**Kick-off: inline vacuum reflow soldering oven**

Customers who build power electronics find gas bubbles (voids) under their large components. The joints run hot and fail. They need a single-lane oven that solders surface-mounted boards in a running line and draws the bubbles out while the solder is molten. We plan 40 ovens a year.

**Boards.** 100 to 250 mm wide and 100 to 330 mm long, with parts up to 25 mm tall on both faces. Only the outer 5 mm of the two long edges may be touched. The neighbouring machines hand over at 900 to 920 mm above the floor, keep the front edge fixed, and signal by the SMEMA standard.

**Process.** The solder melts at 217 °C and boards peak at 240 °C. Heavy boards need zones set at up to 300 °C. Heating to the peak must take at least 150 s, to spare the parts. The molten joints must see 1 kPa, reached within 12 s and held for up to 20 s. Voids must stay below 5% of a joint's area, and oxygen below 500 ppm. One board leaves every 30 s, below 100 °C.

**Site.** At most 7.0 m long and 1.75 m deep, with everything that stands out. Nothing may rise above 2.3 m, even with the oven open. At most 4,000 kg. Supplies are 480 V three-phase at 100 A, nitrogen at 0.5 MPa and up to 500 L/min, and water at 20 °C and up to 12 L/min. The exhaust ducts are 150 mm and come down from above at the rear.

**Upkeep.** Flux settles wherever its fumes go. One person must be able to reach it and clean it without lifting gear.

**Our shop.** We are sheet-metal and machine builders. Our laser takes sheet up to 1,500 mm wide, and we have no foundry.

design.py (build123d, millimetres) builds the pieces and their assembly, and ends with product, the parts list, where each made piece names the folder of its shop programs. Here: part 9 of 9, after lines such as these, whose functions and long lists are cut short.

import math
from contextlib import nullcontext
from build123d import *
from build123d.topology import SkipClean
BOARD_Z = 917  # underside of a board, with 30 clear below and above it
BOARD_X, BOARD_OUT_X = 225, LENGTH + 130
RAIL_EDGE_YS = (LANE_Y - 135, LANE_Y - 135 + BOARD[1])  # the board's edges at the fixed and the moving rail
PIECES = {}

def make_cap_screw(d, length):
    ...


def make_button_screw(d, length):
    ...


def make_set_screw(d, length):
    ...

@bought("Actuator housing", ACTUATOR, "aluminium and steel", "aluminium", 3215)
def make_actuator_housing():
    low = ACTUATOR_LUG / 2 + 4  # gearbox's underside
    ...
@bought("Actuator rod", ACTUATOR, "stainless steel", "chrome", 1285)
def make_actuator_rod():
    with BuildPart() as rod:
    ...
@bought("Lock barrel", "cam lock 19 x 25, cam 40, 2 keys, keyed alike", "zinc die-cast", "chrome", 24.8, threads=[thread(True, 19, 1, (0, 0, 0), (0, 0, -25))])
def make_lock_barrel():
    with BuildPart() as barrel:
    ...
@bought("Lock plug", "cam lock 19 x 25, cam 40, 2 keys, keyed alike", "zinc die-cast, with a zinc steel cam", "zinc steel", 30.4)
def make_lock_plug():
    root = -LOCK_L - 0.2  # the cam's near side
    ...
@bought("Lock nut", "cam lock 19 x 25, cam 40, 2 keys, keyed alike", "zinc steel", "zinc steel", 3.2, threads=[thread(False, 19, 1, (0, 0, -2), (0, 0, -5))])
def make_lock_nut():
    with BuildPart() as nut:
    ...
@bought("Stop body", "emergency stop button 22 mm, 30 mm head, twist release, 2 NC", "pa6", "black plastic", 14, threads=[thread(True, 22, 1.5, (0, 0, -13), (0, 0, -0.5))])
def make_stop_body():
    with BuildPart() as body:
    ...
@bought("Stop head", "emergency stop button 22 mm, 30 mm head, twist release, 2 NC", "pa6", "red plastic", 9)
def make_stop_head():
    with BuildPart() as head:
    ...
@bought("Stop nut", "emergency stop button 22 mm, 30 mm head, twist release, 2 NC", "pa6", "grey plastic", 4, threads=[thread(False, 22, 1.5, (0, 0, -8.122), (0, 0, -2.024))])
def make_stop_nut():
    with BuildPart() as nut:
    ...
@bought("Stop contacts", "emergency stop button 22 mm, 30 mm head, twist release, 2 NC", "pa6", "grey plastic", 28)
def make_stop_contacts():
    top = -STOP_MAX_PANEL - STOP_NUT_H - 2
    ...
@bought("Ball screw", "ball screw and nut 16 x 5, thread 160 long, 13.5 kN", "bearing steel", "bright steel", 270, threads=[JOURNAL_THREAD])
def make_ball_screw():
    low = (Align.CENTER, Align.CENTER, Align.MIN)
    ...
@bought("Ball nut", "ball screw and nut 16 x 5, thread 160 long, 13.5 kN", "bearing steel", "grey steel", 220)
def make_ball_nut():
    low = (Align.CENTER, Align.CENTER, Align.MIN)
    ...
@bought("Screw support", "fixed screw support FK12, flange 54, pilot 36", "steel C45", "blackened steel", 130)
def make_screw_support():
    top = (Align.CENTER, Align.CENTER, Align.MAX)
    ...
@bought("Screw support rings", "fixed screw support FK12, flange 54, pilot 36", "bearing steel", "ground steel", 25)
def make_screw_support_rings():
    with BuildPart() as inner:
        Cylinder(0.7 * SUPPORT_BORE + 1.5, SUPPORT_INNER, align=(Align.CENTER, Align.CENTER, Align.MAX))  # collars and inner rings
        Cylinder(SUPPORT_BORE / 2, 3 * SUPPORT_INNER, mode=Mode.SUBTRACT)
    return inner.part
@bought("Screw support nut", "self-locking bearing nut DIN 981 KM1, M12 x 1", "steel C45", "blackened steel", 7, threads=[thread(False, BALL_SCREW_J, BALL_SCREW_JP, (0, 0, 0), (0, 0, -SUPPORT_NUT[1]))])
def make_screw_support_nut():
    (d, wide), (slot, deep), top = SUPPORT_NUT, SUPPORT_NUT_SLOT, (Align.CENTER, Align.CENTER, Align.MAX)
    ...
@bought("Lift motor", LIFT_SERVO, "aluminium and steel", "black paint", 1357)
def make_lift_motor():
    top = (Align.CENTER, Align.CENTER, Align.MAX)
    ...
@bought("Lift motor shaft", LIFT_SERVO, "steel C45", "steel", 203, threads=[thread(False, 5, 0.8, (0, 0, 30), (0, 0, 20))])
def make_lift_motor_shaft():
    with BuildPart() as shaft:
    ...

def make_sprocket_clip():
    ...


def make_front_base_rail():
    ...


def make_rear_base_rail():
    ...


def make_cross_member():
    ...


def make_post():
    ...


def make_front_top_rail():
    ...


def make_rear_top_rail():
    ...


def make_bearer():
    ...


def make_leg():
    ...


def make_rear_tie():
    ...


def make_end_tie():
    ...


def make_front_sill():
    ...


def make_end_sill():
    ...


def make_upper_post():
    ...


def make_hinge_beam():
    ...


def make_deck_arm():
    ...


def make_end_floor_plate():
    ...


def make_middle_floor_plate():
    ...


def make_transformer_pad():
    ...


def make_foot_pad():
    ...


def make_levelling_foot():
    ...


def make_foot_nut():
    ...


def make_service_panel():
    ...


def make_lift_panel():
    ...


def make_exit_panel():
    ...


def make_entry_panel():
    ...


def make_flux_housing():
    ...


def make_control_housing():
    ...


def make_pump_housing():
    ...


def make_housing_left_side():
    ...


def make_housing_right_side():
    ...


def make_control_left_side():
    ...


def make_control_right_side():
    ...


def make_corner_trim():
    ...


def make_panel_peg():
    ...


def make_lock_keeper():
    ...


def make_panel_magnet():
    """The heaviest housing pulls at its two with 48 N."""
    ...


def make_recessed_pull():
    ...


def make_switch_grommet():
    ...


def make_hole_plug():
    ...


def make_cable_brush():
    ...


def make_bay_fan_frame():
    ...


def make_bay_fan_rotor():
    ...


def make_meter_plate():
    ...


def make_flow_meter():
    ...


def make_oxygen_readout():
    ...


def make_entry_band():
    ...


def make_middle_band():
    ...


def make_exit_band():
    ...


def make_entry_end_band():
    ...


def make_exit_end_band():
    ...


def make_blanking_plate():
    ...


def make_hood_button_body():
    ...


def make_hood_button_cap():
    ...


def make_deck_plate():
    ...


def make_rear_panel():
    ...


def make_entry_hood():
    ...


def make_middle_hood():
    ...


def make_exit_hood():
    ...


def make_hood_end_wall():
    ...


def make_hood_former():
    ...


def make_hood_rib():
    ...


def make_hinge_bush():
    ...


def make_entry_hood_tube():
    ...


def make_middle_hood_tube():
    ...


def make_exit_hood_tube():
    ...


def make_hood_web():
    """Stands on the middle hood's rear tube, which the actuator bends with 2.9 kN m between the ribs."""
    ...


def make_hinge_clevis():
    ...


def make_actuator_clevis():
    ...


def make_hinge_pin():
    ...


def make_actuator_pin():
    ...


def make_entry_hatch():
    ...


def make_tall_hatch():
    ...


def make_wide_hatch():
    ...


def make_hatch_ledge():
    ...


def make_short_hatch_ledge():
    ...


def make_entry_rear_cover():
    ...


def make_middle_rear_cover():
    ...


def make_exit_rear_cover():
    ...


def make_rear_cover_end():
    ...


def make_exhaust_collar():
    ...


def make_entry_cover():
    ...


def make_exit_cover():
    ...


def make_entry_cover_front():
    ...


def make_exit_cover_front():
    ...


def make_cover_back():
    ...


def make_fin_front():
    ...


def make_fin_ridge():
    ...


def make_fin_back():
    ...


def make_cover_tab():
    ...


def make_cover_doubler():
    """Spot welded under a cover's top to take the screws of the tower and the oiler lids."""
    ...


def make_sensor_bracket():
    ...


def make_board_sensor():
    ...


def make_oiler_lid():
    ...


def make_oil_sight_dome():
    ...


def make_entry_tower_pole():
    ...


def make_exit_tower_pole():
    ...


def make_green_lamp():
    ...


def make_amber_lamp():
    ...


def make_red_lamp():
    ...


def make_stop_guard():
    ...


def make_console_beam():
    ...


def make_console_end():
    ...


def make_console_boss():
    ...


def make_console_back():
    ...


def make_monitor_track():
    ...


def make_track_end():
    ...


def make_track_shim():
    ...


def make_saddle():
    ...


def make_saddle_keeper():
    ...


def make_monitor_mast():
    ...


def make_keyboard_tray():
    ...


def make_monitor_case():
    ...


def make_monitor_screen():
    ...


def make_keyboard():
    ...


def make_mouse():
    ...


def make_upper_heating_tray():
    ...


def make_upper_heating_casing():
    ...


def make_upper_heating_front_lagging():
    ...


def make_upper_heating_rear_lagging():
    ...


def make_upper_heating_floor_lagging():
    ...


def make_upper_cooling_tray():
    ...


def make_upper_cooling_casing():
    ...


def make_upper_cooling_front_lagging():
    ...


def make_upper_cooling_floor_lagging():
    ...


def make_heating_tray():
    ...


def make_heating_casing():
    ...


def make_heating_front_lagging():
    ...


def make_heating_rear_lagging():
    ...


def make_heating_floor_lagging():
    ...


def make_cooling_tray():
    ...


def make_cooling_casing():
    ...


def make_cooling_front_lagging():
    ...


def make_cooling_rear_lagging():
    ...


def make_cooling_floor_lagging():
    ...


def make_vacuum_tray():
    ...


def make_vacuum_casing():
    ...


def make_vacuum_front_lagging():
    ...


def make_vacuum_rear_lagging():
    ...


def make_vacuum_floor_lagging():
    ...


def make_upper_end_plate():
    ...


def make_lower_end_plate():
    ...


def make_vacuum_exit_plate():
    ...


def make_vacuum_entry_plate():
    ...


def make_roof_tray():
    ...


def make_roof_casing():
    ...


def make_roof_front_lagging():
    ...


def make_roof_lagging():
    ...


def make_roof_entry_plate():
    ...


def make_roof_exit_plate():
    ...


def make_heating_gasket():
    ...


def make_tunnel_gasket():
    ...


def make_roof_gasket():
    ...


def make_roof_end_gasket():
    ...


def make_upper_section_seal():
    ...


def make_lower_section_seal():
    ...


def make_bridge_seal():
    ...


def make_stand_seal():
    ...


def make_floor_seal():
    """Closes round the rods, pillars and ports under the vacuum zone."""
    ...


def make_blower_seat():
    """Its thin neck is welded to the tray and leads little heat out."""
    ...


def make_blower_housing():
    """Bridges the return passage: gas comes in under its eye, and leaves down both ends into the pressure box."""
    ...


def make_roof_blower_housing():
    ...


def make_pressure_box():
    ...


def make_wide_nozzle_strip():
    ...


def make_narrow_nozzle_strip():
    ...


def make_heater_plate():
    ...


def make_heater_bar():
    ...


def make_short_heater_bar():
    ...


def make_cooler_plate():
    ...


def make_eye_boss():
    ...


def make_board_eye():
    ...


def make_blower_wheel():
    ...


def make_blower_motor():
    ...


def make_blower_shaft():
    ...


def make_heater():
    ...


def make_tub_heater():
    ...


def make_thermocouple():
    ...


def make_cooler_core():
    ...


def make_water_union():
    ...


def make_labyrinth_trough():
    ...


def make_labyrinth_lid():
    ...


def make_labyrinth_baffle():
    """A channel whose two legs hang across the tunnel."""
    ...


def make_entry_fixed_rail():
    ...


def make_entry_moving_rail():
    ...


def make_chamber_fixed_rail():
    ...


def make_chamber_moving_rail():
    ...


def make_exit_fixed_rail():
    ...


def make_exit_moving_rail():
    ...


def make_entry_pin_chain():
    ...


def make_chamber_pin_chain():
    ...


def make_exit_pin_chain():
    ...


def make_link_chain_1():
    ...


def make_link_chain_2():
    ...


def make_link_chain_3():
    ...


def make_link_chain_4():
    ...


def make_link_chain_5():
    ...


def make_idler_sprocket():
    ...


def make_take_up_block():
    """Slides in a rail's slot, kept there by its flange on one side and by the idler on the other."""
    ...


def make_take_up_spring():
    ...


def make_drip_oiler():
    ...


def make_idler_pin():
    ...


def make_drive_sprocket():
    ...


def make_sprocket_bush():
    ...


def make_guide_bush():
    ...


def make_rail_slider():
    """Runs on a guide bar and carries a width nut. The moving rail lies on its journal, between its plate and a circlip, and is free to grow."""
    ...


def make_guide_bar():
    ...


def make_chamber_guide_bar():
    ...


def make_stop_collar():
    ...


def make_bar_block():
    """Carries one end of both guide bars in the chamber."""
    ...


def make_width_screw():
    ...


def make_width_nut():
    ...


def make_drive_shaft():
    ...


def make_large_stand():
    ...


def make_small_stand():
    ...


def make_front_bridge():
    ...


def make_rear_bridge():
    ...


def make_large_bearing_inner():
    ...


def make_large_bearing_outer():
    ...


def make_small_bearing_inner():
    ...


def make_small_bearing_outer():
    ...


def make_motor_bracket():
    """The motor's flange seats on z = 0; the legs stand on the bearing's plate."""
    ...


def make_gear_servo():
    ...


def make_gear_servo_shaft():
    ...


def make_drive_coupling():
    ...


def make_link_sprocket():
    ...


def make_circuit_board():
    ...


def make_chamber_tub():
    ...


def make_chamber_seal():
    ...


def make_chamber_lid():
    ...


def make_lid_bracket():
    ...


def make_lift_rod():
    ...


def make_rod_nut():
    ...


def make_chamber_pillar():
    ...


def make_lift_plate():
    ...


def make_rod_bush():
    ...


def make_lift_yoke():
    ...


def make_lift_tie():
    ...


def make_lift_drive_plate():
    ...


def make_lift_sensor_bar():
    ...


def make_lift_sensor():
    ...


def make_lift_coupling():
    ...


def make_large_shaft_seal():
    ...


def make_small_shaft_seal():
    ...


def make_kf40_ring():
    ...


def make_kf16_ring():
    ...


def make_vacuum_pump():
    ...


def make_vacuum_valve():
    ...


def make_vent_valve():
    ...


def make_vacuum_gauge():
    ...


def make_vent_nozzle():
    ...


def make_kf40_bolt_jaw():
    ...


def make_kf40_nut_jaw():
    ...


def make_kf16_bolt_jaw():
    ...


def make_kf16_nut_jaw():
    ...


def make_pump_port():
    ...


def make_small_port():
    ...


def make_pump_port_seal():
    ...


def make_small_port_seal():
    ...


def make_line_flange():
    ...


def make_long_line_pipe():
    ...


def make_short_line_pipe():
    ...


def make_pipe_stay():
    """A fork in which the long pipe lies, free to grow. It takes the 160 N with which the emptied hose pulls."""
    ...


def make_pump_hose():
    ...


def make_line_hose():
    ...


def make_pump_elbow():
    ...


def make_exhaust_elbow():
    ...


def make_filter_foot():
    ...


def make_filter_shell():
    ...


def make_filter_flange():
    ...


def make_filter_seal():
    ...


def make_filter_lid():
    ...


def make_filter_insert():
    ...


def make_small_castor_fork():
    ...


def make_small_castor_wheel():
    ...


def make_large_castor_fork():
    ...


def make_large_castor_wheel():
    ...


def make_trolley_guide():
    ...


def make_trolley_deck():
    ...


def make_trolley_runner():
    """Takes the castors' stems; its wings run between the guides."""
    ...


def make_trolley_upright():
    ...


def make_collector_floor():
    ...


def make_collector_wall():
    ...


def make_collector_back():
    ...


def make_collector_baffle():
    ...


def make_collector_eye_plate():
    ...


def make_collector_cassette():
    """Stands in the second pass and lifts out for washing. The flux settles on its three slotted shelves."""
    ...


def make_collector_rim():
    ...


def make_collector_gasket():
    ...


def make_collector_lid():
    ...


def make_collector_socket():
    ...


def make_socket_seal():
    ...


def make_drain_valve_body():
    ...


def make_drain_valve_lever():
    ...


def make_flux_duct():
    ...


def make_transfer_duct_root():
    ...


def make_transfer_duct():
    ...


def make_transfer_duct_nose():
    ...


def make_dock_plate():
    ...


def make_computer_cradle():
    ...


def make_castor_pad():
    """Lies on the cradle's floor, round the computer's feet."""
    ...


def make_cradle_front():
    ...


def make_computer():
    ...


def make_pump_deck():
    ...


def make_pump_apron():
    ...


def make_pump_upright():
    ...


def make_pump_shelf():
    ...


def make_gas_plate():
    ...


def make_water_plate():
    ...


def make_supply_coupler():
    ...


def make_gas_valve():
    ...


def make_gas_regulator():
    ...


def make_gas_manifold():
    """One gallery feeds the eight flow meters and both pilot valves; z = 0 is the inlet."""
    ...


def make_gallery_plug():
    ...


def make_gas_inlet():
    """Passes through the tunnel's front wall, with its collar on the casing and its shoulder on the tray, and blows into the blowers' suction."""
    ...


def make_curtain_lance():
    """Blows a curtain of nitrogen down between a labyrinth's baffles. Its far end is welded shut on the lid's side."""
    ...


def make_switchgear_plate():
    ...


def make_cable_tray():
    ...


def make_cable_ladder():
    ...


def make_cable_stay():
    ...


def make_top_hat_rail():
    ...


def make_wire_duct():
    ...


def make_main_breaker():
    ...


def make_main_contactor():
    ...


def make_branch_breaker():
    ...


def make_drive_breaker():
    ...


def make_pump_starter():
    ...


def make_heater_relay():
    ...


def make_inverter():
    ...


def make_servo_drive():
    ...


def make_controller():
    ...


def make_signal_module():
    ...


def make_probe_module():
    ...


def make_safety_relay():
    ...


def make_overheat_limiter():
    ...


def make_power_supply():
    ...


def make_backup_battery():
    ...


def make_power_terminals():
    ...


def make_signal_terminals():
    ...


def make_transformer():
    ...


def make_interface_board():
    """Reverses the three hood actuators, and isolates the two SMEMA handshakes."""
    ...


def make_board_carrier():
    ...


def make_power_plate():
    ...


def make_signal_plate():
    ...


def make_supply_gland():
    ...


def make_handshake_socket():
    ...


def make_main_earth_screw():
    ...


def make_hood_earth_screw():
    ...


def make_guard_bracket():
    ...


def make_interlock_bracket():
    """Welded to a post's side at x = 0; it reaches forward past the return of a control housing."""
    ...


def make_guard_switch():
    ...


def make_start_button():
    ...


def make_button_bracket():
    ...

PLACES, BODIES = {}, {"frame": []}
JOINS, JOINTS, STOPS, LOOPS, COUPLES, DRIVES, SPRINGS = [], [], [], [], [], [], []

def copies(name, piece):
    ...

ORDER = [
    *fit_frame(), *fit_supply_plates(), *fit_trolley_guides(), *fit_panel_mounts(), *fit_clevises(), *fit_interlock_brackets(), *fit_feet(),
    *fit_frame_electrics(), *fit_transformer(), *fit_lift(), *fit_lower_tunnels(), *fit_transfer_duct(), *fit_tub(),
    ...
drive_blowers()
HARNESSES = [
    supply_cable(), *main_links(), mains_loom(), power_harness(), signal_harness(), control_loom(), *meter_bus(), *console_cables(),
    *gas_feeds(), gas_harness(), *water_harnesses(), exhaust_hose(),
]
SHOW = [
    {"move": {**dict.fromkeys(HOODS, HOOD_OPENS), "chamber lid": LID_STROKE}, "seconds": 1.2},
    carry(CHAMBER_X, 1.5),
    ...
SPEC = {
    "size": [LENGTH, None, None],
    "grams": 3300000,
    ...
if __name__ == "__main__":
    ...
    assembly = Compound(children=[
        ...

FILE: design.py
        *copies("Sprocket clip", make_sprocket_clip()),  # Sprocket clip
        *copies("Front base rail", make_front_base_rail()),  # Front base rail
        *copies("Rear base rail", make_rear_base_rail()),  # Rear base rail
        *copies("Cross member", make_cross_member()),  # Cross member
        *copies("Post", make_post()),  # Post
        *copies("Front top rail", make_front_top_rail()),  # Front top rail
        *copies("Rear top rail", make_rear_top_rail()),  # Rear top rail
        *copies("Bearer", make_bearer()),  # Bearer
        *copies("Leg", make_leg()),  # Leg
        *copies("Rear tie", make_rear_tie()),  # Rear tie
        *copies("End tie", make_end_tie()),  # End tie
        *copies("Front sill", make_front_sill()),  # Front sill
        *copies("End sill", make_end_sill()),  # End sill
        *copies("Upper post", make_upper_post()),  # Upper post
        *copies("Hinge beam", make_hinge_beam()),  # Hinge beam
        *copies("Deck arm", make_deck_arm()),  # Deck arm
        *copies("End floor plate", make_end_floor_plate()),  # End floor plate
        *copies("Middle floor plate", make_middle_floor_plate()),  # Middle floor plate
        *copies("Foot pad", make_foot_pad()),  # Foot pad
        *copies("Transformer pad", make_transformer_pad()),  # Transformer pad
        *copies("Levelling foot", make_levelling_foot()),  # Levelling foot
        *copies("Foot nut", make_foot_nut()),  # Foot nut
        *copies("Service panel", make_service_panel()),  # Service panel
        *copies("Lift panel", make_lift_panel()),  # Lift panel
        *copies("Exit panel", make_exit_panel()),  # Exit panel
        *copies("Entry panel", make_entry_panel()),  # Entry panel
        *copies("Flux housing", make_flux_housing()),  # Flux housing
        *copies("Control housing", make_control_housing()),  # Control housing
        *copies("Pump housing", make_pump_housing()),  # Pump housing
        *copies("Housing left side", make_housing_left_side()),  # Housing left side
        *copies("Housing right side", make_housing_right_side()),  # Housing right side
        *copies("Control left side", make_control_left_side()),  # Control left side
        *copies("Control right side", make_control_right_side()),  # Control right side
        *copies("Corner trim", make_corner_trim()),  # Corner trim
        *copies("Panel peg", make_panel_peg()),  # Panel peg
        *copies("Lock keeper", make_lock_keeper()),  # Lock keeper
        *copies("Panel magnet", make_panel_magnet()),  # Panel magnet
        *copies("Recessed pull", make_recessed_pull()),  # Recessed pull
        *copies("Switch grommet", make_switch_grommet()),  # Switch grommet
        *copies("Hole plug", make_hole_plug()),  # Hole plug
        *copies("Cable brush", make_cable_brush()),  # Cable brush
        *copies("Bay fan frame", make_bay_fan_frame()),  # Bay fan frame
        *copies("Bay fan rotor", make_bay_fan_rotor()),  # Bay fan rotor
        *copies("Meter plate", make_meter_plate()),  # Meter plate
        *copies("Flow meter", make_flow_meter()),  # Flow meter
        *copies("Oxygen readout", make_oxygen_readout()),  # Oxygen readout
        *copies("Entry band", make_entry_band()),  # Entry band
        *copies("Middle band", make_middle_band()),  # Middle band
        *copies("Exit band", make_exit_band()),  # Exit band
        *copies("Entry end band", make_entry_end_band()),  # Entry end band
        *copies("Exit end band", make_exit_end_band()),  # Exit end band
        *copies("Blanking plate", make_blanking_plate()),  # Blanking plate
        *copies("Hood button body", make_hood_button_body()),  # Hood button body
        *copies("Hood button cap", make_hood_button_cap()),  # Hood button cap
        *copies("Deck plate", make_deck_plate()),  # Deck plate
        *copies("Rear panel", make_rear_panel()),  # Rear panel
        *copies("Entry hood", make_entry_hood()),  # Entry hood
        *copies("Middle hood", make_middle_hood()),  # Middle hood
        *copies("Exit hood", make_exit_hood()),  # Exit hood
        *copies("Hood end wall", make_hood_end_wall()),  # Hood end wall
        *copies("Hood former", make_hood_former()),  # Hood former
        *copies("Hood rib", make_hood_rib()),  # Hood rib
        *copies("Hood web", make_hood_web()),  # Hood web
        *copies("Hinge bush", make_hinge_bush()),  # Hinge bush
        *copies("Entry hood tube", make_entry_hood_tube()),  # Entry hood tube
        *copies("Middle hood tube", make_middle_hood_tube()),  # Middle hood tube
        *copies("Exit hood tube", make_exit_hood_tube()),  # Exit hood tube
        *copies("Hinge clevis", make_hinge_clevis()),  # Hinge clevis
        *copies("Actuator clevis", make_actuator_clevis()),  # Actuator clevis
        *copies("Hinge pin", make_hinge_pin()),  # Hinge pin
        *copies("Actuator pin", make_actuator_pin()),  # Actuator pin
        *copies("Entry hatch", make_entry_hatch()),  # Entry hatch
        *copies("Tall hatch", make_tall_hatch()),  # Tall hatch
        *copies("Wide hatch", make_wide_hatch()),  # Wide hatch
        *copies("Hatch ledge", make_hatch_ledge()),  # Hatch ledge
        *copies("Short hatch ledge", make_short_hatch_ledge()),  # Short hatch ledge
        *copies("Entry rear cover", make_entry_rear_cover()),  # Entry rear cover
        *copies("Middle rear cover", make_middle_rear_cover()),  # Middle rear cover
        *copies("Exit rear cover", make_exit_rear_cover()),  # Exit rear cover
        *copies("Rear cover end", make_rear_cover_end()),  # Rear cover end
        *copies("Exhaust collar", make_exhaust_collar()),  # Exhaust collar
        *copies("Entry cover", make_entry_cover()),  # Entry cover
        *copies("Exit cover", make_exit_cover()),  # Exit cover
        *copies("Entry cover front", make_entry_cover_front()),  # Entry cover front
        *copies("Exit cover front", make_exit_cover_front()),  # Exit cover front
        *copies("Cover back", make_cover_back()),  # Cover back
        *copies("Fin front", make_fin_front()),  # Fin front
        *copies("Fin ridge", make_fin_ridge()),  # Fin ridge
        *copies("Fin back", make_fin_back()),  # Fin back
        *copies("Cover tab", make_cover_tab()),  # Cover tab
        *copies("Cover doubler", make_cover_doubler()),  # Cover doubler
        *copies("Sensor bracket", make_sensor_bracket()),  # Sensor bracket
        *copies("Board sensor", make_board_sensor()),  # Board sensor
        *copies("Oiler lid", make_oiler_lid()),  # Oiler lid
        *copies("Oil sight dome", make_oil_sight_dome()),  # Oil sight dome
        *copies("Entry tower pole", make_entry_tower_pole()),  # Entry tower pole
        *copies("Exit tower pole", make_exit_tower_pole()),  # Exit tower pole
        *copies("Green lamp", make_green_lamp()),  # Green lamp
        *copies("Amber lamp", make_amber_lamp()),  # Amber lamp
        *copies("Red lamp", make_red_lamp()),  # Red lamp
        *copies("Stop guard", make_stop_guard()),  # Stop guard
        *copies("Console beam", make_console_beam()),  # Console beam
        *copies("Console end", make_console_end()),  # Console end
        *copies("Console boss", make_console_boss()),  # Console boss
        *copies("Console back", make_console_back()),  # Console back
        *copies("Monitor track", make_monitor_track()),  # Monitor track
        *copies("Track end", make_track_end()),  # Track end
        *copies("Track shim", make_track_shim()),  # Track shim
        *copies("Saddle", make_saddle()),  # Saddle
        *copies("Saddle keeper", make_saddle_keeper()),  # Saddle keeper
        *copies("Monitor mast", make_monitor_mast()),  # Monitor mast
        *copies("Keyboard tray", make_keyboard_tray()),  # Keyboard tray

        *copies("Monitor case", make_monitor_case()),  # Monitor case
        *copies("Monitor screen", make_monitor_screen()),  # Monitor screen
        *copies("Keyboard", make_keyboard()),  # Keyboard
        *copies("Mouse", make_mouse()),  # Mouse
        *copies("Upper heating tray", make_upper_heating_tray()),  # Upper heating tray
        *copies("Upper heating casing", make_upper_heating_casing()),  # Upper heating casing
        *copies("Upper heating front lagging", make_upper_heating_front_lagging()),  # Upper heating front lagging
        *copies("Upper heating rear lagging", make_upper_heating_rear_lagging()),  # Upper heating rear lagging
        *copies("Upper heating floor lagging", make_upper_heating_floor_lagging()),  # Upper heating floor lagging
        *copies("Upper cooling tray", make_upper_cooling_tray()),  # Upper cooling tray
        *copies("Upper cooling casing", make_upper_cooling_casing()),  # Upper cooling casing
        *copies("Upper cooling front lagging", make_upper_cooling_front_lagging()),  # Upper cooling front lagging
        *copies("Upper cooling floor lagging", make_upper_cooling_floor_lagging()),  # Upper cooling floor lagging
        *copies("Heating tray", make_heating_tray()),  # Heating tray
        *copies("Heating casing", make_heating_casing()),  # Heating casing
        *copies("Heating front lagging", make_heating_front_lagging()),  # Heating front lagging
        *copies("Heating rear lagging", make_heating_rear_lagging()),  # Heating rear lagging
        *copies("Heating floor lagging", make_heating_floor_lagging()),  # Heating floor lagging
        *copies("Cooling tray", make_cooling_tray()),  # Cooling tray
        *copies("Cooling casing", make_cooling_casing()),  # Cooling casing
        *copies("Cooling front lagging", make_cooling_front_lagging()),  # Cooling front lagging
        *copies("Cooling rear lagging", make_cooling_rear_lagging()),  # Cooling rear lagging
        *copies("Cooling floor lagging", make_cooling_floor_lagging()),  # Cooling floor lagging
        *copies("Vacuum tray", make_vacuum_tray()),  # Vacuum tray
        *copies("Vacuum casing", make_vacuum_casing()),  # Vacuum casing
        *copies("Vacuum front lagging", make_vacuum_front_lagging()),  # Vacuum front lagging
        *copies("Vacuum rear lagging", make_vacuum_rear_lagging()),  # Vacuum rear lagging
        *copies("Vacuum floor lagging", make_vacuum_floor_lagging()),  # Vacuum floor lagging
        *copies("Upper end plate", make_upper_end_plate()),  # Upper end plate
        *copies("Lower end plate", make_lower_end_plate()),  # Lower end plate
        *copies("Vacuum exit plate", make_vacuum_exit_plate()),  # Vacuum exit plate
        *copies("Vacuum entry plate", make_vacuum_entry_plate()),  # Vacuum entry plate
        *copies("Roof tray", make_roof_tray()),  # Roof tray
        *copies("Roof casing", make_roof_casing()),  # Roof casing
        *copies("Roof front lagging", make_roof_front_lagging()),  # Roof front lagging
        *copies("Roof lagging", make_roof_lagging()),  # Roof lagging
        *copies("Roof entry plate", make_roof_entry_plate()),  # Roof entry plate
        *copies("Roof exit plate", make_roof_exit_plate()),  # Roof exit plate
        *copies("Tunnel gasket", make_tunnel_gasket()),  # Tunnel gasket
        *copies("Heating gasket", make_heating_gasket()),  # Heating gasket
        *copies("Roof gasket", make_roof_gasket()),  # Roof gasket
        *copies("Roof end gasket", make_roof_end_gasket()),  # Roof end gasket
        *copies("Upper section seal", make_upper_section_seal()),  # Upper section seal
        *copies("Lower section seal", make_lower_section_seal()),  # Lower section seal
        *copies("Bridge seal", make_bridge_seal()),  # Bridge seal
        *copies("Stand seal", make_stand_seal()),  # Stand seal
        *copies("Floor seal", make_floor_seal()),  # Floor seal
        *copies("Blower seat", make_blower_seat()),  # Blower seat
        *copies("Blower housing", make_blower_housing()),  # Blower housing
        *copies("Roof blower housing", make_roof_blower_housing()),  # Roof blower housing
        *copies("Pressure box", make_pressure_box()),  # Pressure box
        *copies("Wide nozzle strip", make_wide_nozzle_strip()),  # Wide nozzle strip
        *copies("Narrow nozzle strip", make_narrow_nozzle_strip()),  # Narrow nozzle strip
        *copies("Heater plate", make_heater_plate()),  # Heater plate
        *copies("Heater bar", make_heater_bar()),  # Heater bar
        *copies("Short heater bar", make_short_heater_bar()),  # Short heater bar
        *copies("Cooler plate", make_cooler_plate()),  # Cooler plate
        *copies("Eye boss", make_eye_boss()),  # Eye boss
        *copies("Board eye", make_board_eye()),  # Board eye
        *copies("Blower wheel", make_blower_wheel()),  # Blower wheel
        *copies("Blower motor", make_blower_motor()),  # Blower motor
        *copies("Blower shaft", make_blower_shaft()),  # Blower shaft
        *copies("Heater", make_heater()),  # Heater
        *copies("Tub heater", make_tub_heater()),  # Tub heater
        *copies("Thermocouple", make_thermocouple()),  # Thermocouple
        *copies("Cooler core", make_cooler_core()),  # Cooler core
        *copies("Water union", make_water_union()),  # Water union
        *copies("Labyrinth trough", make_labyrinth_trough()),  # Labyrinth trough
        *copies("Labyrinth lid", make_labyrinth_lid()),  # Labyrinth lid
        *copies("Labyrinth baffle", make_labyrinth_baffle()),  # Labyrinth baffle
        *copies("Entry fixed rail", make_entry_fixed_rail()),  # Entry fixed rail
        *copies("Entry moving rail", make_entry_moving_rail()),  # Entry moving rail
        *copies("Chamber fixed rail", make_chamber_fixed_rail()),  # Chamber fixed rail
        *copies("Chamber moving rail", make_chamber_moving_rail()),  # Chamber moving rail
        *copies("Exit fixed rail", make_exit_fixed_rail()),  # Exit fixed rail
        *copies("Exit moving rail", make_exit_moving_rail()),  # Exit moving rail
        *copies("Entry pin chain", make_entry_pin_chain()),  # Entry pin chain
        *copies("Chamber pin chain", make_chamber_pin_chain()),  # Chamber pin chain
        *copies("Exit pin chain", make_exit_pin_chain()),  # Exit pin chain
        *copies("Link chain 1", make_link_chain_1()),  # Link chain 1
        *copies("Link chain 2", make_link_chain_2()),  # Link chain 2
        *copies("Link chain 3", make_link_chain_3()),  # Link chain 3
        *copies("Link chain 4", make_link_chain_4()),  # Link chain 4
        *copies("Link chain 5", make_link_chain_5()),  # Link chain 5
        *copies("Idler sprocket", make_idler_sprocket()),  # Idler sprocket
        *copies("Take up block", make_take_up_block()),  # Take up block
        *copies("Take up spring", make_take_up_spring()),  # Take up spring
        *copies("Drip oiler", make_drip_oiler()),  # Drip oiler
        *copies("Idler pin", make_idler_pin()),  # Idler pin
        *copies("Drive sprocket", make_drive_sprocket()),  # Drive sprocket
        *copies("Sprocket bush", make_sprocket_bush()),  # Sprocket bush
        *copies("Guide bush", make_guide_bush()),  # Guide bush
        *copies("Rail slider", make_rail_slider()),  # Rail slider
        *copies("Guide bar", make_guide_bar()),  # Guide bar
        *copies("Chamber guide bar", make_chamber_guide_bar()),  # Chamber guide bar
        *copies("Stop collar", make_stop_collar()),  # Stop collar
        *copies("Bar block", make_bar_block()),  # Bar block
        *copies("Width screw", make_width_screw()),  # Width screw
        *copies("Width nut", make_width_nut()),  # Width nut
        *copies("Drive shaft", make_drive_shaft()),  # Drive shaft
        *copies("Large stand", make_large_stand()),  # Large stand
        *copies("Small stand", make_small_stand()),  # Small stand
        *copies("Front bridge", make_front_bridge()),  # Front bridge
        *copies("Rear bridge", make_rear_bridge()),  # Rear bridge
        *copies("Large bearing inner", make_large_bearing_inner()),  # Large bearing inner
        *copies("Large bearing outer", make_large_bearing_outer()),  # Large bearing outer
        *copies("Small bearing inner", make_small_bearing_inner()),  # Small bearing inner
        *copies("Small bearing outer", make_small_bearing_outer()),  # Small bearing outer
        *copies("Motor bracket", make_motor_bracket()),  # Motor bracket
        *copies("Gear servo", make_gear_servo()),  # Gear servo
        *copies("Gear servo shaft", make_gear_servo_shaft()),  # Gear servo shaft
        *copies("Drive coupling", make_drive_coupling()),  # Drive coupling
        *copies("Link sprocket", make_link_sprocket()),  # Link sprocket
        *copies("Circuit board", make_circuit_board()),  # Circuit board
        *copies("Chamber tub", make_chamber_tub()),  # Chamber tub
        *copies("Chamber seal", make_chamber_seal()),  # Chamber seal
        *copies("Chamber lid", make_chamber_lid()),  # Chamber lid
        *copies("Lid bracket", make_lid_bracket()),  # Lid bracket
        *copies("Lift rod", make_lift_rod()),  # Lift rod
        *copies("Rod nut", make_rod_nut()),  # Rod nut
        *copies("Chamber pillar", make_chamber_pillar()),  # Chamber pillar
        *copies("Lift plate", make_lift_plate()),  # Lift plate
        *copies("Rod bush", make_rod_bush()),  # Rod bush
        *copies("Lift yoke", make_lift_yoke()),  # Lift yoke
        *copies("Lift tie", make_lift_tie()),  # Lift tie
        *copies("Lift drive plate", make_lift_drive_plate()),  # Lift drive plate
        *copies("Lift sensor bar", make_lift_sensor_bar()),  # Lift sensor bar
        *copies("Lift sensor", make_lift_sensor()),  # Lift sensor
        *copies("Lift coupling", make_lift_coupling()),  # Lift coupling
        *copies("Large shaft seal", make_large_shaft_seal()),  # Large shaft seal
        *copies("Small shaft seal", make_small_shaft_seal()),  # Small shaft seal
        *copies("KF40 ring", make_kf40_ring()),  # KF40 ring
        *copies("KF16 ring", make_kf16_ring()),  # KF16 ring
        *copies("Vacuum pump", make_vacuum_pump()),  # Vacuum pump
        *copies("Vacuum valve", make_vacuum_valve()),  # Vacuum valve
        *copies("Vent valve", make_vent_valve()),  # Vent valve
        *copies("Vacuum gauge", make_vacuum_gauge()),  # Vacuum gauge
        *copies("Vent nozzle", make_vent_nozzle()),  # Vent nozzle
        *copies("KF40 bolt jaw", make_kf40_bolt_jaw()),  # KF40 bolt jaw
        *copies("KF40 nut jaw", make_kf40_nut_jaw()),  # KF40 nut jaw
        *copies("KF16 bolt jaw", make_kf16_bolt_jaw()),  # KF16 bolt jaw
        *copies("KF16 nut jaw", make_kf16_nut_jaw()),  # KF16 nut jaw
        *copies("Pump port", make_pump_port()),  # Pump port
        *copies("Small port", make_small_port()),  # Small port
        *copies("Pump port seal", make_pump_port_seal()),  # Pump port seal
        *copies("Small port seal", make_small_port_seal()),  # Small port seal
        *copies("Line flange", make_line_flange()),  # Line flange
        *copies("Long line pipe", make_long_line_pipe()),  # Long line pipe
        *copies("Pipe stay", make_pipe_stay()),  # Pipe stay
        *copies("Short line pipe", make_short_line_pipe()),  # Short line pipe
        *copies("Pump hose", make_pump_hose()),  # Pump hose
        *copies("Line hose", make_line_hose()),  # Line hose
        *copies("Pump elbow", make_pump_elbow()),  # Pump elbow
        *copies("Exhaust elbow", make_exhaust_elbow()),  # Exhaust elbow
        *copies("Filter foot", make_filter_foot()),  # Filter foot
        *copies("Filter shell", make_filter_shell()),  # Filter shell
        *copies("Filter flange", make_filter_flange()),  # Filter flange
        *copies("Filter seal", make_filter_seal()),  # Filter seal
        *copies("Filter lid", make_filter_lid()),  # Filter lid
        *copies("Filter insert", make_filter_insert()),  # Filter insert
        *copies("Small castor fork", make_small_castor_fork()),  # Small castor fork
        *copies("Small castor wheel", make_small_castor_wheel()),  # Small castor wheel
        *copies("Large castor fork", make_large_castor_fork()),  # Large castor fork
        *copies("Large castor wheel", make_large_castor_wheel()),  # Large castor wheel
        *copies("Trolley guide", make_trolley_guide()),  # Trolley guide
        *copies("Trolley deck", make_trolley_deck()),  # Trolley deck
        *copies("Trolley runner", make_trolley_runner()),  # Trolley runner
        *copies("Trolley upright", make_trolley_upright()),  # Trolley upright
        *copies("Collector floor", make_collector_floor()),  # Collector floor
        *copies("Collector wall", make_collector_wall()),  # Collector wall
        *copies("Collector back", make_collector_back()),  # Collector back
        *copies("Collector baffle", make_collector_baffle()),  # Collector baffle
        *copies("Collector eye plate", make_collector_eye_plate()),  # Collector eye plate
        *copies("Collector cassette", make_collector_cassette()),  # Collector cassette
        *copies("Collector rim", make_collector_rim()),  # Collector rim
        *copies("Collector gasket", make_collector_gasket()),  # Collector gasket
        *copies("Collector lid", make_collector_lid()),  # Collector lid
        *copies("Collector socket", make_collector_socket()),  # Collector socket
        *copies("Socket seal", make_socket_seal()),  # Socket seal
        *copies("Drain valve body", make_drain_valve_body()),  # Drain valve body
        *copies("Drain valve lever", make_drain_valve_lever()),  # Drain valve lever
        *copies("Flux duct", make_flux_duct()),  # Flux duct
        *copies("Transfer duct root", make_transfer_duct_root()),  # Transfer duct root
        *copies("Transfer duct", make_transfer_duct()),  # Transfer duct
        *copies("Transfer duct nose", make_transfer_duct_nose()),  # Transfer duct nose
        *copies("Dock plate", make_dock_plate()),  # Dock plate
        *copies("Computer cradle", make_computer_cradle()),  # Computer cradle
        *copies("Castor pad", make_castor_pad()),  # Castor pad
        *copies("Cradle front", make_cradle_front()),  # Cradle front
        *copies("Computer", make_computer()),  # Computer
        *copies("Pump deck", make_pump_deck()),  # Pump deck
        *copies("Pump apron", make_pump_apron()),  # Pump apron
        *copies("Pump upright", make_pump_upright()),  # Pump upright
        *copies("Pump shelf", make_pump_shelf()),  # Pump shelf
        *copies("Gas plate", make_gas_plate()),  # Gas plate
        *copies("Water plate", make_water_plate()),  # Water plate
        *copies("Supply coupler", make_supply_coupler()),  # Supply coupler
        *copies("Gas valve", make_gas_valve()),  # Gas valve
        *copies("Gas regulator", make_gas_regulator()),  # Gas regulator
        *copies("Gas manifold", make_gas_manifold()),  # Gas manifold
        *copies("Gallery plug", make_gallery_plug()),  # Gallery plug
        *copies("Gas inlet", make_gas_inlet()),  # Gas inlet

        *copies("Curtain lance", make_curtain_lance()),  # Curtain lance
        *copies("Switchgear plate", make_switchgear_plate()),  # Switchgear plate
        *copies("Cable tray", make_cable_tray()),  # Cable tray
        *copies("Cable ladder", make_cable_ladder()),  # Cable ladder
        *copies("Cable stay", make_cable_stay()),  # Cable stay
        *copies("Top hat rail", make_top_hat_rail()),  # Top hat rail
        *copies("Wire duct", make_wire_duct()),  # Wire duct
        *copies("Main breaker", make_main_breaker()),  # Main breaker
        *copies("Main contactor", make_main_contactor()),  # Main contactor
        *copies("Branch breaker", make_branch_breaker()),  # Branch breaker
        *copies("Drive breaker", make_drive_breaker()),  # Drive breaker
        *copies("Pump starter", make_pump_starter()),  # Pump starter
        *copies("Heater relay", make_heater_relay()),  # Heater relay
        *copies("Inverter", make_inverter()),  # Inverter
        *copies("Servo drive", make_servo_drive()),  # Servo drive
        *copies("Controller", make_controller()),  # Controller
        *copies("Signal module", make_signal_module()),  # Signal module
        *copies("Probe module", make_probe_module()),  # Probe module
        *copies("Safety relay", make_safety_relay()),  # Safety relay
        *copies("Overheat limiter", make_overheat_limiter()),  # Overheat limiter
        *copies("Power supply", make_power_supply()),  # Power supply
        *copies("Backup battery", make_backup_battery()),  # Backup battery
        *copies("Power terminals", make_power_terminals()),  # Power terminals
        *copies("Signal terminals", make_signal_terminals()),  # Signal terminals
        *copies("Transformer", make_transformer()),  # Transformer
        *copies("Interface board", make_interface_board()),  # Interface board
        *copies("Board carrier", make_board_carrier()),  # Board carrier
        *copies("Power plate", make_power_plate()),  # Power plate
        *copies("Signal plate", make_signal_plate()),  # Signal plate
        *copies("Supply gland", make_supply_gland()),  # Supply gland
        *copies("Handshake socket", make_handshake_socket()),  # Handshake socket
        *copies("Main earth screw", make_main_earth_screw()),  # Main earth screw
        *copies("Hood earth screw", make_hood_earth_screw()),  # Hood earth screw
        *copies("Guard bracket", make_guard_bracket()),  # Guard bracket
        *copies("Interlock bracket", make_interlock_bracket()),  # Interlock bracket
        *copies("Guard switch", make_guard_switch()),  # Guard switch
        *copies("Start button", make_start_button()),  # Start button
        *copies("Button bracket", make_button_bracket()),  # Button bracket
        *copies("Button screw M4x10", make_button_screw(4, 10)),  # Button screw M4x10
        *copies("Button screw M4x12", make_button_screw(4, 12)),  # Button screw M4x12
        *copies("Button screw M5x10", make_button_screw(5, 10)),  # Button screw M5x10
        *copies("Button screw M6x12", make_button_screw(6, 12)),  # Button screw M6x12
        *copies("Cap screw M4x16", make_cap_screw(4, 16)),  # Cap screw M4x16
        *copies("Cap screw M4x20", make_cap_screw(4, 20)),  # Cap screw M4x20
        *copies("Cap screw M5x12", make_cap_screw(5, 12)),  # Cap screw M5x12
        *copies("Cap screw M5x16", make_cap_screw(5, 16)),  # Cap screw M5x16
        *copies("Cap screw M5x20", make_cap_screw(5, 20)),  # Cap screw M5x20
        *copies("Cap screw M6x12", make_cap_screw(6, 12)),  # Cap screw M6x12
        *copies("Cap screw M6x16", make_cap_screw(6, 16)),  # Cap screw M6x16
        *copies("Cap screw M6x20", make_cap_screw(6, 20)),  # Cap screw M6x20
        *copies("Cap screw M6x40", make_cap_screw(6, 40)),  # Cap screw M6x40
        *copies("Cap screw M5x8", make_cap_screw(5, 8)),  # Cap screw M5x8
        *copies("Cap screw M8x20", make_cap_screw(8, 20)),  # Cap screw M8x20
        *copies("Cap screw M8x25", make_cap_screw(8, 25)),  # Cap screw M8x25
        *copies("Cap screw M8x30", make_cap_screw(8, 30)),  # Cap screw M8x30
        *copies("Cap screw M10x35", make_cap_screw(10, 35)),  # Cap screw M10x35
        *copies("Cap screw M10x40", make_cap_screw(10, 40)),  # Cap screw M10x40
        *copies("Set screw M4x4", make_set_screw(4, 4)),  # Set screw M4x4
        *copies("Set screw M6x8", make_set_screw(6, 8)),  # Set screw M6x8
        *copies("Set screw M8x16", make_set_screw(8, 16)),  # Set screw M8x16
    ])

    product = {
        "name": "Inline vacuum reflow soldering oven",
        "yearly": 40,
        "pieces": PIECES,
        "bodies": BODIES,
        "joins": JOINS,
        "joints": JOINTS,
        "stops": STOPS,
        "loops": LOOPS,
        "couples": COUPLES,
        "drives": DRIVES,
        "springs": SPRINGS,
        "harnesses": HARNESSES,
        "order": ORDER,
        "show": SHOW,
        "tools": [{"on": "Circuit board-1", "at": [BOARD_X, sum(RAIL_EDGE_YS) / 2, BOARD_Z], "payload_kg": 2}],
        "spec": SPEC,
    }
